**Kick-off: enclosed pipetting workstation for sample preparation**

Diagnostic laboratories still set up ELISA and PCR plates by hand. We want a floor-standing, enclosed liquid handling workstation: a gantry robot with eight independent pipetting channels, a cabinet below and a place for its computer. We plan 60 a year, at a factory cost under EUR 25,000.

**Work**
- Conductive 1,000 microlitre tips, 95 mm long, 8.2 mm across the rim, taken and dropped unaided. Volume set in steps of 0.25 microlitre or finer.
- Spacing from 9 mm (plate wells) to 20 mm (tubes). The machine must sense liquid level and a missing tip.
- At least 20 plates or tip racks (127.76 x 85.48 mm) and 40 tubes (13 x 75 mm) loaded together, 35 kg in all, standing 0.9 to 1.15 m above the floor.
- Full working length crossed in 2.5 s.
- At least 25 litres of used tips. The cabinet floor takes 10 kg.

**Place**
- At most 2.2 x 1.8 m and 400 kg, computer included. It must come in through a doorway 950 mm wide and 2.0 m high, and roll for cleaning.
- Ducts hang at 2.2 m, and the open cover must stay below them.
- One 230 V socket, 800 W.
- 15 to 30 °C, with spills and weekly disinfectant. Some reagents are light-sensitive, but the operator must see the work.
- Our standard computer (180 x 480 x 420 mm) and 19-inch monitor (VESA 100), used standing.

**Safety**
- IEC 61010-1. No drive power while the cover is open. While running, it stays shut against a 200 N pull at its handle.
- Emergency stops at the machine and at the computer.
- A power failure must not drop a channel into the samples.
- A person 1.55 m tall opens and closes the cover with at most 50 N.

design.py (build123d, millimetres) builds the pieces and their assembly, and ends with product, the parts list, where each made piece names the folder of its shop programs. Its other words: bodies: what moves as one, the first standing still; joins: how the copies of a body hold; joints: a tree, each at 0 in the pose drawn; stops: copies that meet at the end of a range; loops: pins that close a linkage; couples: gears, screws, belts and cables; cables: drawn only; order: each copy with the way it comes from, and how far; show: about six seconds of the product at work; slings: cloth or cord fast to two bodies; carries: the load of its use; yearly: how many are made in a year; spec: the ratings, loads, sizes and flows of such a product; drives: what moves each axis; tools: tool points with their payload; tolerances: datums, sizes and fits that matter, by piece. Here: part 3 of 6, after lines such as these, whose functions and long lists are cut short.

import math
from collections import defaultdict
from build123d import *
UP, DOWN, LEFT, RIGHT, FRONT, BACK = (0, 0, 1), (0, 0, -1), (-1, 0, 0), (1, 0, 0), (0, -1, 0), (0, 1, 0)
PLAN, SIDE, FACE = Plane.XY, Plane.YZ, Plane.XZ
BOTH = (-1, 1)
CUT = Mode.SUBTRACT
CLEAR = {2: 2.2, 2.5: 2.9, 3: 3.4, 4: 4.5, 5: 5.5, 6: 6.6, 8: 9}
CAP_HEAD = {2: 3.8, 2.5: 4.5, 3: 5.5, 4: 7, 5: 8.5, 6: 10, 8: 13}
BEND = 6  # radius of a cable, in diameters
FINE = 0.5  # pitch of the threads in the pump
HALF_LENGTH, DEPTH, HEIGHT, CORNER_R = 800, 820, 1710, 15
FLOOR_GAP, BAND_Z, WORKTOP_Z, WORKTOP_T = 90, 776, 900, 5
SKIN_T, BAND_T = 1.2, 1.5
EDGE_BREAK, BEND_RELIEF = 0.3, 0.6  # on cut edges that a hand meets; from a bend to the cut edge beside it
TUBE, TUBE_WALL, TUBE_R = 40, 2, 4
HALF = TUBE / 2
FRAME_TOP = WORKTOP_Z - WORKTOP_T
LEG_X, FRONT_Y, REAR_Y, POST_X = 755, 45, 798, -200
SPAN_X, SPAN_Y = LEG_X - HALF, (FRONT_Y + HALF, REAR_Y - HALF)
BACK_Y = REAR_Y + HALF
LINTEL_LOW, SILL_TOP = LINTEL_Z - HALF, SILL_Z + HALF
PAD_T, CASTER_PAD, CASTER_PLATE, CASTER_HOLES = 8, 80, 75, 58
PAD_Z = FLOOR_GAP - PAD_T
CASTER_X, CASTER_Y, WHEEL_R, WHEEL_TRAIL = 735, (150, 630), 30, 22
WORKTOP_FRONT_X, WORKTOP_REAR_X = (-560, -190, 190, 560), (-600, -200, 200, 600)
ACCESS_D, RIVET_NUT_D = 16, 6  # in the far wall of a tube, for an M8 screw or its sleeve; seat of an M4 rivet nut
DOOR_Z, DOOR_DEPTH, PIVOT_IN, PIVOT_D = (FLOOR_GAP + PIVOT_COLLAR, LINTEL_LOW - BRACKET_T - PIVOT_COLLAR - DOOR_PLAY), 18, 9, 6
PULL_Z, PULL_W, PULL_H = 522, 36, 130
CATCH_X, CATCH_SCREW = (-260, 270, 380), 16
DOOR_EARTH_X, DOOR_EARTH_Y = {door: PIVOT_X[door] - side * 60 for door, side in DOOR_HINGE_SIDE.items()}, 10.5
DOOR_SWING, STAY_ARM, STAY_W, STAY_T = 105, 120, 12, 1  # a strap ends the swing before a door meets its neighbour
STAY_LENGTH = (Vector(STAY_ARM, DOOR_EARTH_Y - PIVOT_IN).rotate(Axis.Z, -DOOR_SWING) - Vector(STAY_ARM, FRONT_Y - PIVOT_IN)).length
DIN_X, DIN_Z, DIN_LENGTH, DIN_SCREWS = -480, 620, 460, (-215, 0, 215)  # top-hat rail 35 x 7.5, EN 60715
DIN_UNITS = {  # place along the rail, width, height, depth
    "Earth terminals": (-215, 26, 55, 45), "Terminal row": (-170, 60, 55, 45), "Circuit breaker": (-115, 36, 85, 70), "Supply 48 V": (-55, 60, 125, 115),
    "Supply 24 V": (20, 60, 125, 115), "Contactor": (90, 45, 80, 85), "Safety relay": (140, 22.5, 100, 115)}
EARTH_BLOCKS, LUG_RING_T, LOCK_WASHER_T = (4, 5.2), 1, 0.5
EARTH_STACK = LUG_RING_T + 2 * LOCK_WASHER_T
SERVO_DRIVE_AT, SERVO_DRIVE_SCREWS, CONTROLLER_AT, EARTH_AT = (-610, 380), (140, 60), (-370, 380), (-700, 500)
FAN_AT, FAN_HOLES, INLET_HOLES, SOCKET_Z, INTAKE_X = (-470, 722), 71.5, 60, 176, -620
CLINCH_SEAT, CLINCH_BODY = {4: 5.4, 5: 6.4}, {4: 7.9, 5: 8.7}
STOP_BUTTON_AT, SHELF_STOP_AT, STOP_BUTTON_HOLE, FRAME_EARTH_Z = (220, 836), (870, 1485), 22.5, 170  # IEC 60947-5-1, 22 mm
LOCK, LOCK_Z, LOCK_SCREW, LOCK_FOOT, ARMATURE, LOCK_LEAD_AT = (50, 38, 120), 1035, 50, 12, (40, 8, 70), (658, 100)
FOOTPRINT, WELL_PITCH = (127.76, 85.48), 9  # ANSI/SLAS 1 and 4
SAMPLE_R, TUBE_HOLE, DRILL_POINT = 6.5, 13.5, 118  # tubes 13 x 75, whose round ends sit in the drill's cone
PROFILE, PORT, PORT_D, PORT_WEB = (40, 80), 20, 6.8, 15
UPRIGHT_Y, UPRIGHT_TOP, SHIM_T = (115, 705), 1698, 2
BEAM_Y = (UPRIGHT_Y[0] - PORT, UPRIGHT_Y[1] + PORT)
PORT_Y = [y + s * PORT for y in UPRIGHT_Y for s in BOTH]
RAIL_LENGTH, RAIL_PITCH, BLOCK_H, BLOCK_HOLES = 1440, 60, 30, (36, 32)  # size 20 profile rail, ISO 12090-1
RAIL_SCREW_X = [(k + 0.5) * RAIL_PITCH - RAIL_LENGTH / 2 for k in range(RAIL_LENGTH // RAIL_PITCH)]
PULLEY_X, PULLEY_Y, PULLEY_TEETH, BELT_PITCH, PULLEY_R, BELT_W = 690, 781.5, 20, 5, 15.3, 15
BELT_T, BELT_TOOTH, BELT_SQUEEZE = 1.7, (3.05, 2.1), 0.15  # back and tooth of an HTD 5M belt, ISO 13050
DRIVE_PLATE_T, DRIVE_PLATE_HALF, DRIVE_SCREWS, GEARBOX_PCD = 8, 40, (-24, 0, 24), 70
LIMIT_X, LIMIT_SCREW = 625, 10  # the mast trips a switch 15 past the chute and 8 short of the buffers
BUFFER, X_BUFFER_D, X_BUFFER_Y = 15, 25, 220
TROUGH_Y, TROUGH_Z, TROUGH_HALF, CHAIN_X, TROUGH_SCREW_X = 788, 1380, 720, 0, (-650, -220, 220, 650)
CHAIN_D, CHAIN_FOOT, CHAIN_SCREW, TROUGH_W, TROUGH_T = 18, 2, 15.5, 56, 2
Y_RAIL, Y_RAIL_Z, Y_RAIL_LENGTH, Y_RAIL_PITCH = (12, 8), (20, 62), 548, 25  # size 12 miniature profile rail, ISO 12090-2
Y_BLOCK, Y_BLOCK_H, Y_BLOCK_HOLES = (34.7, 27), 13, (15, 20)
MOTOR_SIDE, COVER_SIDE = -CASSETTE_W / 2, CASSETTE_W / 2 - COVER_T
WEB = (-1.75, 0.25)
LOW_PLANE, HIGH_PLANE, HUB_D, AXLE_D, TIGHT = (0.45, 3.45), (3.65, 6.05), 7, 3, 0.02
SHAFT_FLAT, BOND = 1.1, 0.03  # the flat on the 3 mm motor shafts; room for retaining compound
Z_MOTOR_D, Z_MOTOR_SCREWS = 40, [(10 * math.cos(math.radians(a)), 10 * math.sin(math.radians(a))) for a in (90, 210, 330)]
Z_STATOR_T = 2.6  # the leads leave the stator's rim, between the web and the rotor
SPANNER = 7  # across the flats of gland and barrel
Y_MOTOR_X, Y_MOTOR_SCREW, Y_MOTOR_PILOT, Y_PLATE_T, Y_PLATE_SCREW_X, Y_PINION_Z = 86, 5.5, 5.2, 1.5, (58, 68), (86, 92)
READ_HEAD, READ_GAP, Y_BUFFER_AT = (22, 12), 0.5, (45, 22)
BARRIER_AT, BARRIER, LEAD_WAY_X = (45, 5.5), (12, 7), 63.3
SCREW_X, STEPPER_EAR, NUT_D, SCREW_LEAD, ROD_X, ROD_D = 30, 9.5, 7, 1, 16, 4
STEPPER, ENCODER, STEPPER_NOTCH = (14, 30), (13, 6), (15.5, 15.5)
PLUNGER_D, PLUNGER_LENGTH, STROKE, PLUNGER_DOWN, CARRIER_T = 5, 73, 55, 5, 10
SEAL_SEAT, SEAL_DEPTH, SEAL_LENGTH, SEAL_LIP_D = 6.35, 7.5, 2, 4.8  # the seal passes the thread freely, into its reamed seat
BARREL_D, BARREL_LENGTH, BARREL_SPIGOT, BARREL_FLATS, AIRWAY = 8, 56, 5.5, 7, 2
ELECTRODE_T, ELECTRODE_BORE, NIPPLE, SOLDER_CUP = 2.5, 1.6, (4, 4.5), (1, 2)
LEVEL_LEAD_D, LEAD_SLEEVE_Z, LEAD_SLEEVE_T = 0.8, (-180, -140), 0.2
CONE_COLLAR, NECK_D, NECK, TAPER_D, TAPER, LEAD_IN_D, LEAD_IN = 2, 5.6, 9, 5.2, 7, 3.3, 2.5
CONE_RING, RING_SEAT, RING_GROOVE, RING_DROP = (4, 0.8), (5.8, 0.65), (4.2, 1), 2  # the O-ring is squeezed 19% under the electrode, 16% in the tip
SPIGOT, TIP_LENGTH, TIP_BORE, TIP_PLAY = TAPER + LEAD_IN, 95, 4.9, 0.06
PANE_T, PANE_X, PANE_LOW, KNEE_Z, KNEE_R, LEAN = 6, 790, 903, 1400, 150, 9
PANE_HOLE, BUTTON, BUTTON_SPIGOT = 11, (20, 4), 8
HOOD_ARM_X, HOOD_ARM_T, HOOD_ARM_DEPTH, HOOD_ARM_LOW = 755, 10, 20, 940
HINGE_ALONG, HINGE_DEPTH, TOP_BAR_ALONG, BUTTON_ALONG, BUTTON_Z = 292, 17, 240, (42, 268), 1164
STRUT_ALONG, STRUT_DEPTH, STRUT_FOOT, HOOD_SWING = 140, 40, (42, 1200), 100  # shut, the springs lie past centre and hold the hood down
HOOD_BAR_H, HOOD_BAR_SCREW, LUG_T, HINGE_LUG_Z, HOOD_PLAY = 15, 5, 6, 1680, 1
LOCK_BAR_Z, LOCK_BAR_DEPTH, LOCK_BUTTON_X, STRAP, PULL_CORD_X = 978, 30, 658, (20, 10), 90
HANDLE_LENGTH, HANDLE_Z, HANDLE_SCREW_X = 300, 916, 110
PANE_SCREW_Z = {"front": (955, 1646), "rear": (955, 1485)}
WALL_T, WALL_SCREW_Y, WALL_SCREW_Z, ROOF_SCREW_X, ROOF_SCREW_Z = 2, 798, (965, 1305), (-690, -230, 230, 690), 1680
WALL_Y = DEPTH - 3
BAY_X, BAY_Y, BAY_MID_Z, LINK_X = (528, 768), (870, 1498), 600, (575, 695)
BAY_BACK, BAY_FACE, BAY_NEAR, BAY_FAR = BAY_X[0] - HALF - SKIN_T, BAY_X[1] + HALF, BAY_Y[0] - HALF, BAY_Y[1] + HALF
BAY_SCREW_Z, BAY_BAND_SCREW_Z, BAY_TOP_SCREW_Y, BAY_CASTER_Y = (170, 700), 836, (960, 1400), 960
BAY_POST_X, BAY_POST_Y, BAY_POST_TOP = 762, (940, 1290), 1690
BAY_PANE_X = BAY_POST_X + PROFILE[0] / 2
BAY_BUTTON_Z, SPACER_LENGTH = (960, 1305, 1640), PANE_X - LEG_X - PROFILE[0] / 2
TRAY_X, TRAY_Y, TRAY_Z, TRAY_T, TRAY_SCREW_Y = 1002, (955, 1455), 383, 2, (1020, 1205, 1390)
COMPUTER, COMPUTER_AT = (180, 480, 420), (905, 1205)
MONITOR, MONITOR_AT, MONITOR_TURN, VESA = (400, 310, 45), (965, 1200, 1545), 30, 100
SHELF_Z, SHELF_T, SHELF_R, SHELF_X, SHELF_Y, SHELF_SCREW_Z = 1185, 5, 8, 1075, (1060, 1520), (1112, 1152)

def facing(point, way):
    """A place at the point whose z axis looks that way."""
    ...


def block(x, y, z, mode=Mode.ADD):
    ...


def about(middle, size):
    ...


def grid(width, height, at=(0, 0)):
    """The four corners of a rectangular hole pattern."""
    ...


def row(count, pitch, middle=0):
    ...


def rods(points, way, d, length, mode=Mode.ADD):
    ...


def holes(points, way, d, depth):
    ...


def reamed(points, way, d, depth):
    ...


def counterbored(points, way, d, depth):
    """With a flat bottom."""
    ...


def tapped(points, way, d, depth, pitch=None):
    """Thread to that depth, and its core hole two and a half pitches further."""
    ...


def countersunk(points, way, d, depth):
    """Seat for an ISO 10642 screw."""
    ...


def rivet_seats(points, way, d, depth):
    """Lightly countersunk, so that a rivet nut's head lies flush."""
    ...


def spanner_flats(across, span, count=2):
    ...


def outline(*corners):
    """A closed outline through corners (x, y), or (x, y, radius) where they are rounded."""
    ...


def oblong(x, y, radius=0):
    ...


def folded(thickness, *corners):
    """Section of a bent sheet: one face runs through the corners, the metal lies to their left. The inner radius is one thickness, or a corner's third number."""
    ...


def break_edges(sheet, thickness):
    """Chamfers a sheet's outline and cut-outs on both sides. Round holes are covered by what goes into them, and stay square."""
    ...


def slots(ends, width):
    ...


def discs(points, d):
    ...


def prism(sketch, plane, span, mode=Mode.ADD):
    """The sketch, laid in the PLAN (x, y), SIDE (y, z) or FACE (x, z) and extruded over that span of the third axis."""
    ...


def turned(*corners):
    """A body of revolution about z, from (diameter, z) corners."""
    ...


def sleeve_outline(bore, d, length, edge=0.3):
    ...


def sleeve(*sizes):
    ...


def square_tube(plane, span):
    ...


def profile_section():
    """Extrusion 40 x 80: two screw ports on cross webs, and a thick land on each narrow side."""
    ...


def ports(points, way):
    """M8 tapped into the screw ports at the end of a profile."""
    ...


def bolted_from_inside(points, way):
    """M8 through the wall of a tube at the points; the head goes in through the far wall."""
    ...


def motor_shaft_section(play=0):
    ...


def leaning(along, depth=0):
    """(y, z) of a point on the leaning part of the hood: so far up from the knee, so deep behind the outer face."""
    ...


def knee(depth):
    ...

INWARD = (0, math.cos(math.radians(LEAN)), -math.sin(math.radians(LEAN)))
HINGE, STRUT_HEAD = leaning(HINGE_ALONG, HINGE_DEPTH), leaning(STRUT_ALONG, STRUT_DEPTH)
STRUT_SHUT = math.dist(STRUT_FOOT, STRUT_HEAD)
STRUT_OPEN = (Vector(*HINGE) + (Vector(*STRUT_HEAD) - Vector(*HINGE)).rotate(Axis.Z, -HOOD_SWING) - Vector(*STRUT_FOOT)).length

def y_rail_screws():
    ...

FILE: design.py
def make_tip_cone():
    """Its point finds a tip within 1.1 mm and is the tip's stop. Only the O-ring in its taper grips: 5 to 12 N put a tip on or strip it. z counts from the top of the neck."""
    end, (groove, width) = -NECK - SPIGOT, RING_GROOVE
    (low_d, low), (high_d, high) = ((NECK_D - (NECK_D - TAPER_D) * drop / TAPER, -NECK - drop) for drop in about(RING_DROP, width)[::-1])
    with BuildPart() as cone:
        turned((0, end), (LEAD_IN_D, end), (TAPER_D, end + LEAD_IN), (low_d, low), (groove, low), (groove, high), (high_d, high), (NECK_D, -NECK), (NECK_D, 0),
               (BARREL_D, 0), (BARREL_D, CONE_COLLAR), (0, CONE_COLLAR))
        counterbored([(0, 0, CONE_COLLAR)], DOWN, *RING_SEAT)
        tapped([(0, 0, CONE_COLLAR)], DOWN, NIPPLE[0], NIPPLE[1] + 1, FINE)
        holes([(0, 0, end)], UP, AIRWAY, SPIGOT + NECK - 3)
        spanner_flats(SPANNER, (0, CONE_COLLAR))
    return cone.part


# Hood

def make_front_pane():
    half, x = PANE_X - 2, HOOD_ARM_X + HOOD_ARM_T / 2
    with BuildPart() as pane:
        prism(folded(PANE_T, leaning(HINGE_ALONG), (0, KNEE_Z, KNEE_R - PANE_T), (0, PANE_LOW)), SIDE, (-half, half))
        holes([(s * u, 0, z) for s in BOTH for u, z in ((x, BUTTON_Z), (LOCK_BUTTON_X, LOCK_BAR_Z))], BACK, PANE_HOLE, PANE_T)
        holes([(s * x, *leaning(along)) for s in BOTH for along in BUTTON_ALONG], INWARD, PANE_HOLE, PANE_T)
        holes([(s * HANDLE_SCREW_X, 0, HANDLE_Z) for s in BOTH], BACK, PANE_HOLE, PANE_T)
    return pane.part


def end_pane_screws():
    """(y, z) of the buttons on the uprights, and of those on the rear wall."""
    return [(y, z) for y, end in zip(BEAM_Y, PANE_SCREW_Z) for z in PANE_SCREW_Z[end]], [(WALL_SCREW_Y, z) for z in WALL_SCREW_Z]


def make_end_pane():
    top = leaning((HEIGHT - KNEE_Z) / math.cos(math.radians(LEAN)))
    with BuildPart() as pane:
        prism(outline((0, PANE_LOW, 3), (WALL_Y, PANE_LOW, 3), (WALL_Y, HEIGHT, 12), (*top, 4), knee(0)), SIDE, (0, PANE_T))
        holes([(0, y, z) for group in end_pane_screws() for y, z in group], RIGHT, PANE_HOLE, PANE_T)
    return pane.part


def make_pane_button():
    """Its spigot takes the screw's force through the pane, which stays free to grow."""
    d, height = BUTTON
    with BuildPart() as button:
        turned((0, -PANE_T), (BUTTON_SPIGOT - 0.6, -PANE_T), (BUTTON_SPIGOT, 0.3 - PANE_T), (BUTTON_SPIGOT, 0), (d, 0), (d, height - 1), (d - 2, height), (0, height))
        countersunk([(0, 0, height)], DOWN, 5, height + PANE_T)
    return button.part


def spacer(d, bore, length):
    with BuildPart() as ring:
        sleeve(0, d, length, 0.5)
        holes([(0, 0, length)], DOWN, bore, length)
    return ring.part


def make_pane_spacer():
    return spacer(16, CLEAR[5], SPACER_LENGTH)


def make_hinge_spacer():
    """Screwed tight on its lug, it carries the hinge screw out to the hood's arm."""
    length = HOOD_ARM_X - SPAN_X - HOOD_PLAY
    with BuildPart() as post:
        sleeve(0, 18, length, 0.5)
        tapped([(0, 0, length)], DOWN, 6, length)
    return post.part


def hood_bar_screws():
    """(y, z) of the screws in the ends of the two cross bars."""
    depths = [PANE_T + HOOD_ARM_DEPTH / 2 + s * HOOD_BAR_SCREW for s in BOTH]
    return [*((depth, LOCK_BAR_Z) for depth in depths), *(leaning(TOP_BAR_ALONG, depth) for depth in depths)]


def make_hood_arm():
    front, back, top, boss = PANE_T, PANE_T + HOOD_ARM_DEPTH, HINGE_ALONG + 9, STRUT_DEPTH + 10
    with BuildPart() as arm:
        prism(outline((front, HOOD_ARM_LOW, 3), (back, HOOD_ARM_LOW, 3), knee(back), (*leaning(STRUT_ALONG - 40, back), 20), (*leaning(STRUT_ALONG - 10, boss), 12),
                      (*leaning(STRUT_ALONG + 10, boss), 12), (*leaning(STRUT_ALONG + 40, back), 20), (*leaning(top, back), 9), (*leaning(top, front), 9), knee(front)), SIDE, about(0, HOOD_ARM_T))
        drilled([(-HOOD_ARM_T / 2, y, z) for y, z in hood_bar_screws()], RIGHT, CLEAR[4], HOOD_ARM_T)
        reamed([(-HOOD_ARM_T / 2, *HINGE)], RIGHT, 10, HOOD_ARM_T)
        tapped([(-HOOD_ARM_T / 2, *STRUT_HEAD)], RIGHT, 6, HOOD_ARM_T)
        tapped([(0, front, BUTTON_Z)], BACK, 5, 11.5)
        tapped([(0, back, LOCK_Z)], FRONT, 5, 11.5)
        tapped([(0, *leaning(along, front)) for along in BUTTON_ALONG], INWARD, 5, 11.5)
    return arm.part


def drilled(points, way, d, depth):
    """Holes that are too small to cut in plate of that thickness."""
    rods(points, way, d, depth, CUT)


def hood_bar(depth):
    """y counts from half way between the screws in its ends."""
    block((-HOOD_ARM_X, HOOD_ARM_X), (-HOOD_ARM_DEPTH / 2, depth - HOOD_ARM_DEPTH / 2), about(0, HOOD_BAR_H))
    for s in BOTH:
        tapped([(s * HOOD_ARM_X, t * HOOD_BAR_SCREW, 0) for t in BOTH], (-s, 0, 0), 4, 11.5)


def make_hood_bar():
    with BuildPart() as bar:
        hood_bar(HOOD_ARM_DEPTH)
    return bar.part


def make_lock_bar():
    """It leads a pull on the handle to the locks, past the pane: 100 N bend it 3 mm."""
    front = -HOOD_ARM_DEPTH / 2
    with BuildPart() as bar:
        hood_bar(LOCK_BAR_DEPTH)
        tapped([(s * LOCK_BUTTON_X, front, 0) for s in BOTH], BACK, 5, 11.5)
        holes([(s * HANDLE_SCREW_X, front + BUTTON[1] + STRAP[1] / 2, HOOD_BAR_H / 2) for s in BOTH], DOWN, CLEAR[5], HOOD_BAR_H)
        holes([(s * PULL_CORD_X, front + LOCK_BAR_DEPTH - 6, HOOD_BAR_H / 2) for s in BOTH], DOWN, 4.5, HOOD_BAR_H)
    return bar.part


def make_handle_strap():
    """z = 0 on the handle's screw."""
    top = LOCK_BAR_Z - HOOD_BAR_H / 2 - HANDLE_Z
    with BuildPart() as strap:
        block(about(0, STRAP[0]), (0, STRAP[1]), (-10, top))
        countersunk([(0, STRAP[1], 0)], FRONT, 5, STRAP[1])
        tapped([(0, STRAP[1] / 2, top)], DOWN, 5, 12)
    return strap.part


def hood_lug(eye, z, hole, d):
    """A plate on the inner face of a front upright, with an eye ahead of it."""
    with BuildPart() as lug:
        prism(outline((eye[0] - 8, eye[1] - 8, 7), (PORT_Y[0] - 10, z - 12, 6), (PORT_Y[1] + 10, z - 12, 4), (PORT_Y[1] + 10, eye[1] + 8, 4), (eye[0] - 8, eye[1] + 8, 7)), SIDE, about(0, LUG_T))
        holes([(-LUG_T / 2, y, z) for y in PORT_Y[:2]], RIGHT, 6, LUG_T)
        hole([(-LUG_T / 2, *eye)], RIGHT, d, LUG_T)
    return lug.part


def make_hinge_lug():
    return hood_lug(HINGE, HINGE_LUG_Z, holes, CLEAR[6])


def make_strut_lug():
    return hood_lug(STRUT_FOOT, STRUT_FOOT[1], tapped, 6)


def handle_section():
    return outline((0, -10), (0, 10), (-6, 10), (-6, -7), (-20, -7), (-20, -10))


def make_hood_handle():
    with BuildPart() as handle:
        prism(handle_section(), SIDE, about(0, HANDLE_LENGTH))
        tapped([(s * HANDLE_SCREW_X, 0, 0) for s in BOTH], FRONT, 5, 6)
    return handle.part

def make_rear_wall():
    bend = 2 * WALL_T + BEND_RELIEF
    with BuildPart() as wall:
        prism(folded(WALL_T, (PANE_X, WALL_SCREW_Y - 23), (PANE_X, WALL_Y), (-PANE_X, WALL_Y), (-PANE_X, WALL_SCREW_Y - 23)), PLAN, (WORKTOP_Z + bend, UPRIGHT_TOP - bend))
        prism(folded(WALL_T, (REAR_Y - 13, WORKTOP_Z), (WALL_Y, WORKTOP_Z), (WALL_Y, WORKTOP_Z + 50)), SIDE, (20 - PANE_X, PANE_X - 20))
        prism(slots([((x, 1560), (x, 1620)) for middle in (-430, 430) for x in row(16, 14, middle)], 5), FACE, (WALL_Y - WALL_T, WALL_Y), CUT)
        holes([(x, REAR_Y, WORKTOP_Z) for x in WORKTOP_REAR_X], UP, 5.5, WALL_T)
        holes([(x, WALL_Y, TROUGH_Z + 30) for x in TROUGH_SCREW_X], FRONT, 5, WALL_T)
        reamed([(x, WALL_Y, ROOF_SCREW_Z) for x in ROOF_SCREW_X], FRONT, CLINCH_SEAT[5], WALL_T)
        for s in BOTH:
            reamed([(s * PANE_X, WALL_SCREW_Y, z) for z in WALL_SCREW_Z], (-s, 0, 0), CLINCH_SEAT[5], WALL_T)
        break_edges(wall, WALL_T)
    return wall.part


def make_roof():
    front, back, top = UPRIGHT_Y[0] - PROFILE[1] / 2, WALL_Y + WALL_T, UPRIGHT_TOP + WALL_T
    bend = 2 * WALL_T + BEND_RELIEF
    with BuildPart() as roof:
        prism(oblong(about(0, 2 * PANE_X - 4), (front + bend, back - bend), 2), PLAN, (UPRIGHT_TOP, top))
        prism(folded(WALL_T, (back, top - 32), (back, top), (front, top), (front, top - 50), (front - 22, top - 50)), SIDE, about(0, 2 * (SPAN_X - LUG_T) - 16))  # the lip closes the gap to the hood
        holes([(s * LEG_X, y, top) for s in BOTH for y in BEAM_Y], DOWN, 10, WALL_T)
        holes([(x, back, ROOF_SCREW_Z) for x in ROOF_SCREW_X], FRONT, 6.5, WALL_T)
        break_edges(roof, WALL_T)
    return roof.part


# Computer station

BAY_SPAN_X, BAY_SPAN_Y = (BAY_X[0] + HALF, BAY_X[1] - HALF), (BAY_Y[0] + HALF, BAY_Y[1] - HALF)
BAY_PORT_Y = [y + s * PORT for y in BAY_POST_Y for s in BOTH]
BAY_BUTTONS = [*((BAY_PORT_Y[0], z) for z in BAY_BUTTON_Z), *((BAY_PORT_Y[3], z) for z in BAY_BUTTON_Z[::2])]
BAY_MOUNTS = {"monitor": [(y, MONITOR_AT[2]) for y in BAY_PORT_Y[2:]], "shelf": [(y, z) for y in BAY_PORT_Y[2:] for z in SHELF_SCREW_Z]}
MOUNT_X = BAY_PANE_X + SPACER_LENGTH


def make_station_leg():
    with BuildPart() as leg:
        square_tube(PLAN, (FLOOR_GAP, FRAME_TOP))
        chamfer(leg.faces().filter_by(Axis.Z).edges(), EDGE_BREAK)
        for s in BOTH:
            rivet_seats([(s * HALF, 0, z) for z in (*BAY_SCREW_Z, BAY_BAND_SCREW_Z)], (-s, 0, 0), RIVET_NUT_D, TUBE_WALL)
    return leg.part


def make_station_rail():
    with BuildPart() as rail:
        square_tube(FACE, BAY_SPAN_Y)
        rivet_seats([(0, y, HALF) for y in BAY_TOP_SCREW_Y], DOWN, RIVET_NUT_D, TUBE_WALL)
    return rail.part


def make_station_post_rail():
    with BuildPart() as rail:
        square_tube(FACE, BAY_SPAN_Y)
        bolted_from_inside([(BAY_POST_X - BAY_X[1], y, HALF) for y in BAY_PORT_Y], DOWN)
    return rail.part


def make_station_tray_rail():
    with BuildPart() as rail:
        square_tube(FACE, BAY_SPAN_Y)
        rivet_seats([(HALF, y, 0) for y in TRAY_SCREW_Y], LEFT, RIVET_NUT_D, TUBE_WALL)
    return rail.part


def make_station_cross_rail():
    with BuildPart() as rail:
        square_tube(SIDE, BAY_SPAN_X)
        bolted_from_inside([(x, -HALF, 0) for x in LINK_X], BACK)
    return rail.part


def make_link_spacer():
    length = BAY_NEAR - BACK_Y - SKIN_T
    with BuildPart() as link:
        sleeve(0, 20, length, 0.5)
        tapped([(0, 0, length)], DOWN, 8, length)
    return link.part


def make_station_side():
    with BuildPart() as side:
        prism(oblong((BAY_NEAR, BAY_FAR - 3), (FLOOR_GAP, FRAME_TOP - 1), 2), SIDE, (BAY_BACK, BAY_BACK + SKIN_T))
        holes([(BAY_BACK, y, z) for y in BAY_Y for z in (*BAY_SCREW_Z, BAY_BAND_SCREW_Z)], RIGHT, 5.5, SKIN_T)
        break_edges(side, SKIN_T)
    return side.part


def station_wrap(thickness, span):
    prism(folded(thickness, (BAY_BACK, BAY_FAR - TUBE), (BAY_BACK, BAY_FAR), (BAY_FACE, BAY_FAR), (BAY_FACE, BAY_NEAR)), PLAN, span)


def make_station_cladding():
    with BuildPart() as cladding:
        station_wrap(SKIN_T, (FLOOR_GAP, BAND_Z - 1))
        holes([(BAY_BACK, BAY_Y[1], z) for z in BAY_SCREW_Z], LEFT, 5.5, SKIN_T)
        holes([(BAY_FACE, y, BAY_MID_Z) for y in TRAY_SCREW_Y], RIGHT, 6.5, SKIN_T)
        break_edges(cladding, SKIN_T)
    return cladding.part


def make_station_band():
    with BuildPart() as band:
        station_wrap(BAND_T, (BAND_Z, FRAME_TOP - 1))
        holes([(BAY_BACK, BAY_Y[1], BAY_BAND_SCREW_Z)], LEFT, 5.5, BAND_T)
        holes([(BAY_FACE, BAY_Y[0], BAY_BAND_SCREW_Z)], RIGHT, 5.5, BAND_T)
        break_edges(band, BAND_T)
    return band.part


def make_station_top():
    with BuildPart() as top:
        prism(oblong((BAY_BACK - BAND_T, BAY_FACE + BAND_T), (BAY_NEAR, BAY_FAR + BAND_T), 3), PLAN, (-WORKTOP_T, 0))
        holes([(BAY_X[0], y, 0) for y in BAY_TOP_SCREW_Y], DOWN, 5.5, WORKTOP_T)
        holes([(BAY_POST_X, y, 0) for y in BAY_PORT_Y], DOWN, 10, WORKTOP_T)
        break_edges(top, WORKTOP_T)
    return top.part


def station_post(middle):
    with BuildPart() as post:
        prism(profile_section(), PLAN, (WORKTOP_Z, BAY_POST_TOP))
        chamfer(post.faces().sort_by(Axis.Z)[-1].edges(), EDGE_BREAK)
        ports([(0, s * PORT, WORKTOP_Z) for s in BOTH], UP)
        tapped([(20, y - middle, z) for y, z in (*BAY_BUTTONS, *BAY_MOUNTS["monitor"], *BAY_MOUNTS["shelf"]) if abs(y - middle) == PORT], LEFT, 5, 11.5)
    return post.part


def make_screen_post():
    return station_post(BAY_POST_Y[0])


def make_monitor_post():
    return station_post(BAY_POST_Y[1])


def make_station_pane():
    with BuildPart() as pane:
        prism(oblong((BAY_NEAR, BAY_FAR - 10), (PANE_LOW, HEIGHT - 10), 10), SIDE, (0, PANE_T))
        holes([(0, y, z) for y, z in BAY_BUTTONS], RIGHT, PANE_HOLE, PANE_T)
        holes([(0, y, z) for group in BAY_MOUNTS.values() for y, z in group], RIGHT, 20, PANE_T)
    return pane.part


def make_computer_tray():
    wall, relief = BAY_FACE + SKIN_T, 2 * TRAY_T + 1
    with BuildPart() as tray:
        prism(folded(TRAY_T, (wall, BAY_MID_Z + 25), (wall, TRAY_Z), (TRAY_X, TRAY_Z), (TRAY_X, TRAY_Z + 75)), FACE, (TRAY_Y[0] + relief, TRAY_Y[1] - relief))
        prism(folded(TRAY_T, (TRAY_Y[0], TRAY_Z + 25), (TRAY_Y[0], TRAY_Z), (TRAY_Y[1], TRAY_Z), (TRAY_Y[1], TRAY_Z + 25)), SIDE, (wall + relief, TRAY_X - relief))
        holes([(wall, y, BAY_MID_Z) for y in TRAY_SCREW_Y], RIGHT, 5, TRAY_T)
        break_edges(tray, TRAY_T)
    return tray.part


def make_keyboard_shelf():
    with BuildPart() as shelf:
        prism(oblong((MOUNT_X + SHELF_T + SHELF_R + BEND_RELIEF, SHELF_X), SHELF_Y, 10), PLAN, (SHELF_Z - SHELF_T, SHELF_Z))
        prism(folded(SHELF_T, (MOUNT_X + 40, SHELF_Z), (MOUNT_X, SHELF_Z, SHELF_R), (MOUNT_X, SHELF_SCREW_Z[0] - 14)), FACE, about(BAY_POST_Y[1], 140))
        holes([(MOUNT_X, y, z) for y, z in BAY_MOUNTS["shelf"]], RIGHT, 6, SHELF_T)
        holes([(*SHELF_STOP_AT, SHELF_Z)], DOWN, STOP_BUTTON_HOLE, SHELF_T)
        break_edges(shelf, SHELF_T)
    return shelf.part


# Standard parts

SCREW_KINDS = {"Cap": "ISO4762", "Button": "ISO7380", "Countersunk": "ISO10642", "Set": "ISO4026"}
BUTTON_HEAD = {2.5: 4.7, 3: 5.7, 4: 7.6, 5: 9.5, 8: 14}


def hexagon(across):
    with BuildSketch() as sketch:
        RegularPolygon(across / 2, 6, major_radius=False)
    return sketch.sketch


def screw(kind, d, length):
    with BuildPart() as bolt:
        if kind == "Cap":
            head, top = [(CAP_HEAD[d], 0), (CAP_HEAD[d], d)], d
        elif kind == "Button":
            head, top = [(BUTTON_HEAD[d], 0), (BUTTON_HEAD[d], 0.1 * d), (0.9 * d, 0.55 * d)], 0.55 * d
        else:
            head, top = [(2.24 * d, 0)] * (kind == "Countersunk"), 0
        turned((0, -length), (d, -length), (d, -0.62 * d * (kind == "Countersunk")), *head, (0, top))
        prism(hexagon(0.75 * d if kind == "Cap" else 0.55 * d), PLAN, (top - 0.4 * d, top), CUT)
    return bolt.part


def shoulder_screw(shoulder):
    """ISO 7379, 8 mm shoulder on M6; z = 0 at the foot of the shoulder."""
    with BuildPart() as bolt:
        turned((0, -11), (6, -11), (6, 0), (7.98, 0), (7.98, shoulder), (13, shoulder), (13, shoulder + 5.5), (0, shoulder + 5.5))
        prism(hexagon(4), PLAN, (shoulder + 2.5, shoulder + 5.5), CUT)
    return bolt.part


def nut(d, across, height):
    with BuildPart() as piece:
        prism(hexagon(across), PLAN, (0, height))
        holes([(0, 0, 0)], UP, d, height)
    return piece.part


def round_part(*corners):
    with BuildPart() as piece:
        turned(*corners)
    return piece.part


def ring(bore, d, low, high):
    return round_part((bore, low), (d, low), (d, high), (bore, high))


def dowel(d, length):
    return round_part((0, 0), (0.8 * d, 0), (d, 0.1 * d), (d, length - 0.1 * d), (0.8 * d, length), (0, length))


def bush(bore, d, length):
    return round_part(*sleeve_outline(bore, d + TIGHT, length, 0.2))


def o_ring(bore, cord):
    with BuildPart() as seal:
        Torus((bore + cord) / 2, cord / 2)
    return seal.part


def clinch_nut(d):
    return round_part((d, -0.9), (CLINCH_SEAT[d], -0.9), (CLINCH_SEAT[d], 0), (CLINCH_BODY[d], 0), (CLINCH_BODY[d], 2), (d, 2))


def make_rivet_nut():
    """M4, as set in the wall of a tube."""
    d, wall = RIVET_NUT_D, TUBE_WALL
    return round_part((4.2, 0), (d + 1, 0), (d, -0.5), (d, -wall), (d + 2, -wall), (d + 2, -wall - 1.5), (d, -wall - 1.5), (d, -8.5), (4, -8.5), (4, -4), (4.2, -4))


def cable_clip(room):
    """Its cables run along x."""
    with BuildPart() as clip:
        block((-10, 10), (-10, 10), (0, 1))
        block((-4, 4), about(0, room + 3), (1, room + 2.5))
        block((-4, 4), about(0, room), (1, room + 1), CUT)
    return clip.part


def buffer(d, stud):
    return round_part((0, -10), (stud, -10), (stud, 0), (d, 0), (d, BUFFER - 1), (d - 2, BUFFER), (0, BUFFER))


def cable_gland(d, across, length, cables):
    """Its thread points to -z; cables: (diameter, x, y) of the holes in its seal."""
    with BuildPart() as gland:
        turned((0, -length), (d, -length), (d, 0), (across - 1, 0), (across - 1, 0.6 * d + 5), (0.75 * d, 0.8 * d + 5), (0, 0.8 * d + 5))
        prism(hexagon(across), PLAN, (0, 4))
        for cable, x, y in cables:
            holes([(x, y, -length)], UP, cable, length + d + 5)
    return gland.part


def make_thumb_screw():
    return round_part((0, -16), (6, -16), (6, 0), (12, 0), (12, 10), (24, 10), (24, 15), (0, 15))


def make_door_stay():
    """As it hangs with the door shut, from the door's top flange to the lintel; y counts from the front face."""
    flange, near, far = DOOR_Z[1] - SKIN_T, DOOR_EARTH_Y + 9, FRONT_Y - 9
    low = (flange + LINTEL_LOW - STAY_LENGTH + FRONT_Y - DOOR_EARTH_Y) / 2 - 5
    with BuildPart() as stay:
        prism(folded(STAY_T, (FRONT_Y + 6, LINTEL_LOW), (far, LINTEL_LOW), (far, low, 6), (near, low, 6), (near, flange), (DOOR_EARTH_Y - 6, flange)), SIDE, about(0, STAY_W))
        holes([(0, FRONT_Y, LINTEL_LOW), (0, DOOR_EARTH_Y, flange)], DOWN, CLEAR[4], STAY_T)
    return stay.part


def make_foot():
    return round_part((0, 0), (50, 0), (50, 8), (24, 18), (12, 18), (12, 112), (0, 112))


def make_caster_plate():
    with BuildPart() as plate:
        prism(oblong(about(0, CASTER_PLATE), about(0, CASTER_PLATE), 6), PLAN, (PAD_Z - 2.5, PAD_Z))
        rods([(0, 0, PAD_Z - 2.5)], DOWN, 44, 5)
        holes([(x, y, PAD_Z) for x, y in grid(CASTER_HOLES, CASTER_HOLES)], DOWN, CLEAR[6], 2.5)
    return plate.part


def make_caster_fork():
    top = PAD_Z - 7.6
    with BuildPart() as fork:
        rods([(0, 0, top)], DOWN, 42, 5)
        prism(outline((18, top - 4), (-20, top - 4), (-WHEEL_TRAIL - 10, WHEEL_R - 8, 7), (-WHEEL_TRAIL + 6, WHEEL_R - 8, 7)), SIDE, (-15, 15))
        block((-12.5, 12.5), (-60, 30), (0, top - 7), CUT)
        rods([(-18, -WHEEL_TRAIL, WHEEL_R)], RIGHT, 8, 36)
    return fork.part


def make_caster_wheel():
    with BuildPart() as wheel:
        prism(discs([(-WHEEL_TRAIL, WHEEL_R)], 2 * WHEEL_R), SIDE, (-12.2, 12.2))
        fillet(wheel.edges().filter_by(GeomType.CIRCLE), 4)
        holes([(-13, -WHEEL_TRAIL, WHEEL_R)], RIGHT, 8.2, 26)
    return wheel.part


def make_door_pull():
    w, h = PULL_W - 0.4, PULL_H - 0.4
    with BuildPart() as pull:
        prism(oblong(about(0, w + 6), about(0, h + 6), 4), FACE, (-1.5, 0))
        prism(oblong(about(0, w), about(0, h), 2.2), FACE, (0, 15))
        for s in BOTH:
            prism(outline((s * w / 2, SKIN_T + 0.05), (s * (w / 2 + 0.7), SKIN_T + 0.05), (s * w / 2, 6)), PLAN, (-15, 15))
        prism(oblong(about(0, w - 3), about(0, h - 3), 1), FACE, (-1.5, 13.5), CUT)
    return pull.part


def make_door_catch():
    with BuildPart() as catch:
        block(about(0, 2 * CATCH_SCREW + 12), (-10, 10), (-3, 0))
        prism(outline((10, 0), (-23, 0), (-23, -16), (SKIN_T - FRONT_Y, -16), (SKIN_T - FRONT_Y, -28), (10, -28)), SIDE, (-10, 10))
        holes([(s * CATCH_SCREW, 0, 0) for s in BOTH], DOWN, CLEAR[4], 3)
    return catch.part


def make_mounting_rail():
    with BuildPart() as rail:
        hat = [(0, 13.5), (-6.5, 13.5), (-6.5, 17.5), (-7.5, 17.5), (-7.5, 12.5), (-1, 12.5)]
        prism(outline(*hat, *[(y, -z) for y, z in hat[::-1]]), SIDE, about(0, DIN_LENGTH))
        holes([(x, 0, 0) for x in DIN_SCREWS], FRONT, 5, 1)
    return rail.part


def din_unit(name):
    _, width, height, depth = DIN_UNITS[name]
    with BuildPart() as unit:
        face = -7.5 - depth
        prism(outline((-4, -height / 2), (-4, height / 2), (face + 15, height / 2), (face + 15, height / 2 - 14), (face, height / 2 - 14), (face, 14 - height / 2),
                      (face + 15, 14 - height / 2), (face + 15, -height / 2)), SIDE, about(0, width))
        block(about(0, width), (-7.5, -6.5), (-17.5, 17.5), CUT)
        block(about(0, width), (-6.5, 0), (-15, 15), CUT)
    return unit.part


def make_servo_drive():
    with BuildPart() as drive:
        block(about(0, SERVO_DRIVE_SCREWS[0] + 14), (-4, 0), (-48, 48))
        block(about(0, SERVO_DRIVE_SCREWS[0] - 20), (-34, -3), (-48, 48))
        for x in row(9, 12):
            block(about(x, 6), (-34, -28), (-48, 48), CUT)
        holes([(x, 0, z) for x, z in grid(*SERVO_DRIVE_SCREWS)], FRONT, 5, 4)
    return drive.part


def make_fan():
    with BuildPart() as fan:
        prism(oblong((-40, 40), (-40, 40), 4), FACE, (-25, 0))
        holes([(0, 0, 0)], FRONT, 76, 25)
        rods([(0, -1, 0)], FRONT, 32, 23)
        block((-39, 39), (-4, -1), (-1.5, 1.5))
        for k in range(7):
            with Locations(Rot(0, k * 360 / 7, 0) * Pos(26, -14, 0) * Rot(50, 0, 0)):
                Box(21, 18, 1.2)
        holes([(x, 0, z) for x, z in grid(FAN_HOLES, FAN_HOLES)], FRONT, 4, 25)
    return fan.part


def make_mains_inlet():
    with BuildPart() as inlet:
        block(about(0, INLET_HOLES + 12), (-6, 0), (-17, 17))
        prism(oblong((-24, 24), (-14, 14), 2.5), FACE, (-55, 3))
        prism(outline((-2, -10), (22, -10), (22, 5), (17, 10), (3, 10), (-2, 5)), FACE, (-13, 3), CUT)  # IEC 60320 C14
        block((-20, -8), (3, 6), (-9, 9))
        holes([(s * INLET_HOLES / 2, 0, 0) for s in BOTH], FRONT, CLEAR[4], 6)
    return inlet.part


def make_mains_outlet():
    with BuildPart() as outlet:
        block(about(0, INLET_HOLES + 12), (-6, 0), (-15, 15))
        prism(oblong((-16, 16), (-12, 12), 2.5), FACE, (-30, 3))
        prism(slots([((x, z - 2), (x, z + 2)) for x, z in ((-7, -2), (0, 2), (7, -2))], 2.5), FACE, (-15, 3), CUT)  # IEC 60320 sheet F
        holes([(s * INLET_HOLES / 2, 0, 0) for s in BOTH], FRONT, CLEAR[4], 6)
    return outlet.part


def make_usb_socket():
    with BuildPart() as socket:
        turned((0, -30), (19, -30), (19, -14), (22, -14), (22, 0), (28, 0), (28, 3), (0, 3))
        block((-4.2, 4.2), (-3.9, 3.9), (-6, 3), CUT)  # USB type B
    return socket.part


def make_stop_button():
    return round_part((0, -45), (20, -45), (20, -14), (22, -14), (22, 0), (30, 0), (30, 8), (20, 8), (20, 18), (40, 18), (40, 25), (28, 31), (0, 32))


def make_guard_lock():
    """Its back is y = 0; the magnet's face looks to the front."""
    width, depth, height = LOCK
    with BuildPart() as lock:
        prism(oblong(about(0, width), about(0, height), 4), FACE, (-depth, 0))
        holes([(0, 0, s * LOCK_SCREW) for s in BOTH], FRONT, CLEAR[5], depth)
        holes([(0, -depth, s * LOCK_SCREW) for s in BOTH], BACK, 10, depth - LOCK_FOOT)
    return lock.part


def make_guard_target():
    """The armature rocks on a rubber boss, and so settles flat on the magnet."""
    width, thick, height = ARMATURE
    face = UPRIGHT_Y[0] - PROFILE[1] / 2 - LOCK[1] - PANE_T - HOOD_ARM_DEPTH
    with BuildPart() as target:
        prism(oblong(about(0, width), about(0, height), 3), FACE, (face - thick, face))
        rods([(0, 0, 0)], BACK, HOOD_ARM_T, face - thick)
        countersunk([(0, face, 0)], FRONT, 5, face)
    return target.part


def make_x_rail():
    with BuildPart() as rail:
        side = [(10, 0), (10, -7), (8, -9), (8, -11), (10, -13), (10, -17.5)]
        prism(outline(*side, *[(-y, z) for y, z in side[::-1]]), SIDE, about(0, RAIL_LENGTH))
        holes([(x, 0, 0) for x in RAIL_SCREW_X], DOWN, 6, 17.5)
        holes([(x, 0, -17.5) for x in RAIL_SCREW_X], UP, 9.5, 8.5)
    return rail.part


def make_x_block():
    with BuildPart() as carriage:
        block(about(0, 50.5), (-22, 22), (-BLOCK_H, -4.6))
        block(about(0, 77.5), (-21, 21), (1 - BLOCK_H, -4.6))  # end caps with their wipers
        side = [(10.04, 0), (10.04, -7.02), (8.04, -9.02), (8.04, -10.98), (10.04, -12.98), (10.04, -17.8)]
        prism(outline(*side, *[(-y, z) for y, z in side[::-1]]), SIDE, about(0, 80), CUT)
        holes([(x, y, -BLOCK_H) for x, y in grid(*BLOCK_HOLES)], UP, 5, 7.5)
    return carriage.part


def y_rail_section(play=0):
    width, height = Y_RAIL
    side = [(0, width / 2), (-4.5, width / 2), (-5.3, width / 2 - 0.8), (-6.1, width / 2), (-height, width / 2)]
    side = [(x - play * (x == -height), z + play) for x, z in side]
    return outline(*side, *[(x, -z) for x, z in side[::-1]])


def make_y_rail():
    """Its foot is x = 0."""
    with BuildPart() as rail:
        prism(y_rail_section(), FACE, about(0, Y_RAIL_LENGTH))
        holes([(0, y, 0) for y in y_rail_screws()], LEFT, 3.5, Y_RAIL[1])
        holes([(-Y_RAIL[1], y, 0) for y in y_rail_screws()], RIGHT, 6, 4.5)
    return rail.part


def make_y_block():
    length, width = Y_BLOCK
    with BuildPart() as carriage:
        block((-Y_BLOCK_H, -3), about(0, 21.7), about(0, width))
        block((0.5 - Y_BLOCK_H, -3), about(0, length), about(0, width - 1))  # end caps with their wipers
        prism(y_rail_section(0.03), FACE, about(0, length), CUT)
        holes([(-Y_BLOCK_H, y, z) for y, z in grid(*Y_BLOCK_HOLES)], RIGHT, 3, 4)
    return carriage.part


def make_chain_bracket():
    """The chain leaves it along +x."""
    with BuildPart() as bracket:
        prism(oblong((-15, 15), about(0, 2 * CHAIN_SCREW + 9), 2), PLAN, (0, CHAIN_FOOT))
        block((-15, 15), about(0, CHAIN_D + 4), (0, CHAIN_FOOT + CHAIN_D + 2))
        block((-15, 15), about(0, CHAIN_D), (CHAIN_FOOT, CHAIN_FOOT + CHAIN_D), CUT)
        holes([(0, s * CHAIN_SCREW, 0) for s in BOTH], UP, CLEAR[4], CHAIN_FOOT)
    return bracket.part


GEARBOX_SCREWS = grid(GEARBOX_PCD / math.sqrt(2), GEARBOX_PCD / math.sqrt(2))


def make_x_motor():
    with BuildPart() as motor:
        prism(oblong((-30, 30), (-30, 30), 3), PLAN, (-14, 0))
        rods([(0, 0, 3)], DOWN, 50, 3)
        rods([(0, 0, -14)], DOWN, 59, 36)
        prism(oblong((-30, 30), (-30, 30), 7), PLAN, (-135, -50))
        rods([(0, 0, -135)], DOWN, 52, 22)
        holes([(0, 0, 3)], DOWN, 14.1, 30)
        holes([(x, y, 0) for x, y in GEARBOX_SCREWS], DOWN, 5, 10)
    return motor.part


def make_x_motor_shaft():
    with BuildPart() as shaft:
        rods([(0, 0, -26)], UP, 14, 63)
        block((-2.5, 2.5), (4, 9), (12, 37))  # key 5 x 5, DIN 6885
    return shaft.part


def pulley_body(bore):
    rods([(0, 0, -0.5)], UP, 2 * PULLEY_R, BELT_W + 1)
    with PolarLocations(PULLEY_R - 0.6, PULLEY_TEETH):
        Cylinder(1.55, 3 * BELT_W, mode=CUT)
    rods([(0, 0, -2), (0, 0, BELT_W + 0.5)], UP, 36, 1.5)
    holes([(0, 0, -2)], UP, bore, BELT_W + 4)


def make_drive_pulley():
    with BuildPart() as pulley:
        pulley_body(14.02)
        turned((14.02, BELT_W + 2), (26, BELT_W + 2), (26, BELT_W + 11), (14.02, BELT_W + 11))
        block((-2.51, 2.51), (0, 9.3), (-2, BELT_W + 11), CUT)
        holes([(0, 13, BELT_W + 6.5)], FRONT, 4, 4)
    return pulley.part


def make_idler_pulley():
    with BuildPart() as pulley:
        pulley_body(14.1)
    return pulley.part


def make_x_belt():
    ends = [((-PULLEY_X, 0), (PULLEY_X, 0))]
    with BuildPart() as belt:
        prism(slots(ends, 2 * (PULLEY_R + BELT_T)), PLAN, (0, BELT_W))
        prism(slots(ends, 2 * PULLEY_R), PLAN, (0, BELT_W), CUT)
    return belt.part


def make_limit_switch():
    with BuildPart() as switch:
        block((-15, 15), (0, 4), (-6, 6))
        block((-5, 5), (4, 7), (-6, 6))
        holes([(s * LIMIT_SCREW, 0, 0) for s in BOTH], BACK, CLEAR[3], 4)
    return switch.part


def plain_block(x, y, z):
    with BuildPart() as piece:
        block(x, y, z)
    return piece.part


def make_z_stator():
    """The mounting face is z = 0, and the shaft points to +z."""
    with BuildPart() as stator:
        turned((3.04, 1.5), (7.98, 1.5), (7.98, 0), (Z_MOTOR_D, 0), (Z_MOTOR_D, -Z_STATOR_T), (34, -Z_STATOR_T), (34, -5.6), (3.04, -5.6))
        holes([(x, -z, 0) for x, z in Z_MOTOR_SCREWS], DOWN, 2, 3)
    return stator.part


def make_z_rotor():
    with BuildPart() as rotor:
        turned((0, 2), (AXLE_D, 2), (AXLE_D, -5.8), (34.6, -5.8), (34.6, -2.9), (Z_MOTOR_D, -2.9), (Z_MOTOR_D, -6.7), (0, -6.7))
        prism(motor_shaft_section(), PLAN, (2, HIGH_PLANE[1] - WEB[0]))
    return rotor.part


def make_y_motor_shaft():
    with BuildPart() as shaft:
        rods([(0, 0, -3)], UP, AXLE_D, 10.8)
        prism(motor_shaft_section(), PLAN, (-11.5, -3))
    return shaft.part


def make_lead_nut():
    return round_part((3.54, 0), (NUT_D, 0), (NUT_D, CARRIER_T), (NUT_D + 0.4, CARRIER_T), (NUT_D + 0.4, CARRIER_T + 3), (3.54, CARRIER_T + 3))


def make_y_motor():
    with BuildPart() as motor:
        turned((3.04, -1.5), (Y_MOTOR_PILOT, -1.5), (Y_MOTOR_PILOT, 0), (16, 0), (16, 19), (15.4, 19), (15.4, 20), (16, 20), (16, 60), (13, 60), (13, 68), (0, 68), (0, 8), (3.04, 8))
        holes([(s * Y_MOTOR_SCREW, 0, 0) for s in BOTH], UP, 2, 4)
    return motor.part


def make_light_barrier():
    with BuildPart() as barrier:
        prism(oblong(about(0, BARRIER[0] - 0.2), about(0, BARRIER[1] - 0.2), 2.6), FACE, (-5.5, 4))
        block((-2, 2), (-2.5, 4), about(0, BARRIER[1]), CUT)
    return barrier.part


def make_read_head():
    """Its face is x = 0."""
    with BuildPart() as head:
        prism(oblong((-READ_HEAD[0], 0), about(0, READ_HEAD[1]), 1), FACE, (WEB[1], COVER_SIDE))
    return head.part


def make_stepper():
    with BuildPart() as motor:
        prism(oblong(about(0, 2 * STEPPER_EAR + 5), (-2.5, 2.5), 2), PLAN, (0, 1))
        prism(oblong(about(0, STEPPER[0]), about(0, STEPPER[0]), 1.5), PLAN, (0, STEPPER[1]))
        rods([(0, 0, STEPPER[1])], UP, *ENCODER)
        holes([(0, 0, 0)], UP, 3.54, 14)
        holes([(s * STEPPER_EAR, 0, 0) for s in BOTH], UP, CLEAR[2], 1)
    return motor.part


def make_pressure_sensor():
    with BuildPart() as sensor:
        block((0, 6), (-4, 4), (-3.3, 3.3))
        rods([(0, 0, 0)], LEFT, 1.96, 3)
    return sensor.part


def make_plunger_seal():
    """A heel that the gland clamps, and a lip at its free size, which the plunger spreads; the ring that presses the lip is not drawn."""
    return round_part((PLUNGER_D + 0.3, 0), (SEAL_SEAT, 0), (SEAL_SEAT, SEAL_LENGTH), (PLUNGER_D + 0.1, SEAL_LENGTH), (PLUNGER_D + 0.1, 1.2), (SEAL_LIP_D, 0.8), (SEAL_LIP_D, 0.4))


def make_lead_sleeve():
    """As shrunk over the barrel and the level lead beside it."""
    lead = (BARREL_D + LEVEL_LEAD_D) / 2
    with BuildPart() as tube:
        for wall, mode in ((LEAD_SLEEVE_T, Mode.ADD), (BOND, CUT)):
            r, u, side = BARREL_D / 2 + wall, LEVEL_LEAD_D / 2 + wall, Vector(1, 0).rotate(Axis.Z, math.degrees(math.acos((BARREL_D - LEVEL_LEAD_D) / 2 / lead)))
            with BuildSketch(mode=Mode.PRIVATE) as section:
                add(discs([(0, 0)], 2 * r))
                add(discs([(lead, 0)], 2 * u))
                add(outline((r * side.X, -r * side.Y), (lead + u * side.X, -u * side.Y), (lead + u * side.X, u * side.Y), (r * side.X, r * side.Y)))
            prism(section.sketch, PLAN, LEAD_SLEEVE_Z, mode)
    return tube.part


def make_tip():
    """1000 microlitres, conductive; z = 0 at its rim. Its socket is free on the cone's taper, and stops on its point."""
    seat, step = (-TAPER - LEAD_IN * (TAPER_D - d) / (TAPER_D - LEAD_IN_D) for d in (TIP_BORE, TAPER_D + TIP_PLAY))
    return round_part((8.2, 0), (8.2, -10), (6.5, -11), (6, -50), (1.4, -TIP_LENGTH), (0.7, -TIP_LENGTH), (TIP_BORE, -50), (TIP_BORE, seat), (TAPER_D + TIP_PLAY, step),
                      (NECK_D + TIP_PLAY, -0.5), (NECK_D + 0.4, 0))


WELLS = [(x, y) for x in row(12, WELL_PITCH) for y in row(8, WELL_PITCH)]


def make_microplate():
    with BuildPart() as plate:
        prism(oblong(about(0, FOOTPRINT[0]), about(0, FOOTPRINT[1]), 3.2), PLAN, (0, 2.5))
        prism(oblong(about(0, FOOTPRINT[0] - 4), about(0, FOOTPRINT[1] - 4), 2), PLAN, (2.5, 14.4))
        prism(discs(WELLS, 6.9), PLAN, (3.5, 14.4), CUT)
    return plate.part


def make_tip_rack():
    with BuildPart() as rack:
        prism(oblong(about(0, FOOTPRINT[0]), about(0, FOOTPRINT[1]), 3.2), PLAN, (0, 18))
        prism(discs(WELLS, NECK_D), PLAN, (17.5 - SPIGOT, 18), CUT)
        with Locations(*WELLS):
            Cone(0.7, 3.1, TIP_LENGTH - 18, align=(Align.CENTER, Align.CENTER, Align.MAX))
    return rack.part


def open_box(size, height, wall, radius):
    with BuildPart() as box:
        prism(oblong(about(0, size[0]), about(0, size[1]), radius), PLAN, (0, height))
        prism(oblong(about(0, size[0] - 2 * wall), about(0, size[1] - 2 * wall), radius - wall), PLAN, (wall, height), CUT)
    return box.part


def make_sample_tube():
    with BuildPart() as tube:
        for radius, mode in ((SAMPLE_R, Mode.ADD), (SAMPLE_R - 0.8, CUT)):
            with Locations((0, 0, SAMPLE_R)):
                Sphere(radius, mode=mode)
            rods([(0, 0, SAMPLE_R)], UP, 2 * radius, 75 - SAMPLE_R, mode)
    return tube.part


def strut_eye(z):
    rods([(-9.8, 0, z)], RIGHT, 16, 19.6)
    holes([(-10, 0, z)], RIGHT, 8.1, 20)


def make_strut_rod():
    """Along z from its eye; fully out, its piston meets the end of the cylinder."""
    piston = STRUT_OPEN - 246
    with BuildPart() as rod:
        turned((0, 5), (8, 5), (8, piston), (14.9, piston), (14.9, piston + 8), (0, piston + 8))
        strut_eye(0)
    return rod.part


def make_strut_cylinder():
    head = STRUT_SHUT
    with BuildPart() as cylinder:
        turned((0, head - 5), (8, head - 5), (8, head - 18), (18, head - 18), (18, head - 254), (8.06, head - 254), (8.06, head - 246), (15, head - 246), (15, head - 24), (0, head - 24))
        strut_eye(head)
    return cylinder.part


def make_computer():
    width, depth, height = COMPUTER
    with BuildPart() as case:
        prism(oblong(about(0, width), (0, height), 5), FACE, about(0, depth))
        block((-75, 35), (-depth / 2, 3 - depth / 2), (35, 300), CUT)
        prism(slots([((x, 325), (x, 395)) for x in row(9, 9, -25)], 5), FACE, (-depth / 2, 3 - depth / 2), CUT)
        block((35, 65), (-depth / 2, 12 - depth / 2), (345, 370), CUT)
        for z in (330, 375):
            block((-74, 74), (depth / 2 - 2, depth / 2), (z, z + 41), CUT)
    return case.part


def make_computer_ports():
    face = -COMPUTER[1] / 2
    with BuildPart() as panel:
        block((-75, 35), (face, face + 3), (35, 300))
        for z in row(7, 20, 108):
            block((-68, 28), (face, face + 2), about(z, 9), CUT)
        for z in row(5, 22, 242):
            block((2, 28), (face, face + 2), about(z, 14), CUT)
        prism(discs([(x, z) for x in row(6, 11, -38) for z in row(8, 11, 242)], 8), FACE, (face, face + 2), CUT)
    return panel.part


def make_monitor():
    """The screen looks along +x."""
    width, height, depth = MONITOR
    with BuildPart() as case:
        prism(oblong(about(0, width), about(0, height), 5), SIDE, (-18, 0))
        prism(oblong(about(0, width - 120), about(0, height - 100), 20), SIDE, (-depth, -18))
        block((-3, 0), about(0, width - 20), about(0, height - 20), CUT)
        holes([(-depth, y, z) for y, z in grid(VESA, VESA)], RIGHT, 4, 10)
    return case.part


def on_monitor(point):
    return (Pos(MONITOR_AT) * Rot(0, 0, -MONITOR_TURN) * Pos(point)).position

def make_monitor_arm():
    depth, z = MONITOR[2], MONITOR_AT[2]
    root, knuckle = (MOUNT_X + 20, BAY_POST_Y[1]), tuple(on_monitor((-depth - 17, 0, 0)))[:2]
    with BuildPart() as arm:
        prism(oblong(about(BAY_POST_Y[1], 64), about(z, 90), 6), SIDE, (MOUNT_X, MOUNT_X + 5))
        rods([(*root, z + 8), (*knuckle, z - 20)], UP, 31, 36)
        prism(slots([(root, knuckle)], 24), PLAN, (z + 10, z + 32))
        with Locations(Pos(MONITOR_AT) * Rot(0, 0, -MONITOR_TURN)):
            block((-depth - 3, -depth), about(0, VESA + 16), about(0, VESA + 16))
            holes([(-depth, y, z) for y, z in grid(VESA, VESA)], LEFT, 5, 3)
        holes([(MOUNT_X, y, z) for y, z in BAY_MOUNTS["monitor"]], RIGHT, 6, 5)
    return arm.part


def make_keyboard():
    with BuildPart() as keyboard:
        prism(oblong((-70, 70), (-215, 215), 6), PLAN, (0, 16))
        with Locations((0, 0, 16)), GridLocations(20, 19.5, 6, 21):
            Box(16, 16, 6, align=(Align.CENTER, Align.CENTER, Align.MIN))
    return keyboard.part


# How it goes together

PLACES, BODIES = defaultdict(list), defaultdict(list, frame=[])
JOINS, JOINTS, STOPS, LOOPS, COUPLES, DRIVES, TOOLS, CABLES, SLINGS = ([] for _ in range(9))
SCREWS, TUBES = {}, []


class Bench:
    """A sub-assembly: where it lies in the product, the body it moves with, and the steps that build it."""

    def __init__(self, name, body="frame", place=Location()):
        self.name, self.body, self.place, self.steps = name, body, place, []

    def point(self, point):
        return [round(v, 4) for v in (self.place * Pos(point)).position]

    def way(self, way):
        return [round(b - a, 4) for a, b in zip(self.point((0, 0, 0)), self.point(way))]

    def copy(self, piece, place=Location(), body=None):
        PLACES[piece].append(self.place * place)
        name = f"{piece}-{len(PLACES[piece])}"
        BODIES[body or self.body].append(name)
        return name

    def step(self, names, way=None, travel=0, **words):
        """way: the side it comes from; a list of moves if it has to turn a corner."""
        if isinstance(way, list):
            words["path"] = [self.way(move) for move in way]
        elif way:
            words.update({"from": self.way(way), "travel": travel})
        self.steps.append({"put": names, **words})

    def put(self, piece, place=Location(), way=None, travel=0, body=None, by=None, to=(), **words):
        """One copy, joined by that kind of join to the copies named."""
        name = self.copy(piece, place, body)
        self.step([name], way, travel, **words)
        JOINS.extend([name, other, by] for other in ([to] if isinstance(to, str) else to))
        return name

    def several(self, piece, places, way, travel, body=None, by=None, to=None):
        names = [self.copy(piece, place, body) for place in places]
        self.step(names, way, travel)
        JOINS.extend([name, to, by] for name in names if by)
        return names

    def unit(self, parts, way=None, travel=0):
        """The parts of one bought unit: (piece, place, body)."""
        names = [self.copy(*part) for part in parts]
        self.step(names, way, travel)
        return names

    def screws(self, kind, d, length, points, way, body=None, via=()):
        """Screws whose heads bear at the points and look that way; via: further moves to the outside."""
        piece = f"{kind} screw M{d}x{length}"
        SCREWS[piece] = f"{SCREW_KINDS[kind]} M{d}x{length}"
        return self.several(piece, [facing(point, way) for point in points], [Vector(way) * (length + 2), *via] if via else way, length + 2, body)

    def weld(self, piece, at, way=None, *to):
        """MIG fillets all round. A tube runs along the last axis on which its place is 0."""
        name = self.put(piece, Pos(at), way, 60, by="weld", to=to)
        if "pad" not in piece:
            TUBES.append((name, Axis(at, (RIGHT, BACK, UP)[max(k for k in range(3) if not at[k])]), self))
        self.welded = len(self.steps)
        return name

    def sleeves(self, piece, points, rail):
        self.several(piece, [facing((x, y, FRAME_TOP - TUBE_WALL), DOWN) for x, y in points], DOWN, 140, by="weld", to=rail)
        self.welded = len(self.steps)

    def frame_screws(self, points, way, stack, length=None, via=()):
        """M4 screws through a stack of that thickness, into rivet nuts that are set as soon as the frame is coated."""
        for point in points:
            face = Vector(point) - Vector(way) * stack
            middle = face - Vector(way) * HALF
            tube, _, frame = next(entry for entry in TUBES if (middle - entry[1].position).cross(entry[1].direction).length < 0.01)
            nut = frame.copy("Rivet nut", facing(face, way))
            frame.steps.insert(frame.welded, {"put": [nut], "from": list(way), "travel": 12})
            JOINS.append([nut, tube, "crimp"])
        self.screws("Button", 4, length or (12 if stack <= 3.5 else 16), points, way, via=via)

    def lug(self, face, way):
        """The ring terminal of one earth wire, between serrated washers that bite into bare metal and lock its screw. It gives the top of the stack."""
        for piece, rise in (("Lock washer", 0), ("Earth lug", LOCK_WASHER_T), ("Lock washer", LOCK_WASHER_T + LUG_RING_T)):
            self.put(piece, facing(Vector(face) + Vector(way) * rise, way), way, 10)
        return Vector(face) + Vector(way) * EARTH_STACK

    def earth_point(self, face, way):
        """A lug on a frame."""
        self.frame_screws([self.lug(face, way)], way, EARTH_STACK)

    def stud(self, face, way, strap=None):
        """A lug on a sheet, under a nut; or a door's strap, at that place."""
        self.screws("Button", 4, 8, [Vector(face) - Vector(way) * SKIN_T], -Vector(way))
        name = self.put("Door stay", strap, way, 10) if strap else None
        self.put("Nut M4", facing(Vector(face) + Vector(way) * STAY_T if strap else self.lug(face, way), way), way, 10)
        return name

    def mount(self, group, way, travel=0):
        self.steps.append({"group": group.name, "steps": group.steps})
        self.step([f"@{group.name}"], way, travel)

    def joint(self, name, kind, on, at, axis, moves=None, **words):
        JOINTS.append({"name": name, "type": kind, "on": on, "moves": moves or name, "at": self.point(at), "axis": self.way(axis), **words})

    def cable(self, d, finish, *corners, hanging=False, rolling=False):
        """Along rounded corners; a corner on another body is (body, point). hanging: it curves as widely as it can; rolling: it does so between two bodies."""
        bodies, points = zip(*[(corner[0], Vector(corner[1])) if isinstance(corner, tuple) and len(corner) == 2 else (self.body, Vector(corner)) for corner in corners])
        ways = [(b - a).normalized() for a, b in zip(points, points[1:])]
        slopes = [0, *(math.tan(math.radians(a.get_angle(b)) / 2) for a, b in zip(ways, ways[1:])), 0]
        rooms = [(b - a).length / max(s + t, 1e-6) for a, b, s, t in zip(points, points[1:], slopes, slopes[1:])]
        through = [(bodies[0], points[0], ways[0])]
        for k in range(1, len(ways)):
            reach = slopes[k] * min(rooms[k - 1], rooms[k], math.inf if hanging or rolling and bodies[k - 1] != bodies[k + 1] else BEND * d)
            through += [(bodies[k], points[k] - ways[k - 1] * reach, ways[k - 1]), (bodies[k], points[k] + ways[k] * reach, ways[k])]
        through.append((bodies[-1], points[-1], ways[-1]))
        through = [this for this, following in zip(through, through[1:]) if (following[1] - this[1]).length > d / 2] + through[-1:]
        CABLES.append({"d": d, "finish": finish, "through": [[body, self.point(at), self.way(way)] for body, at, way in through]})


def stop(joint, at, *between):
    STOPS.append({"joint": joint, "at": at, "between": list(between)})
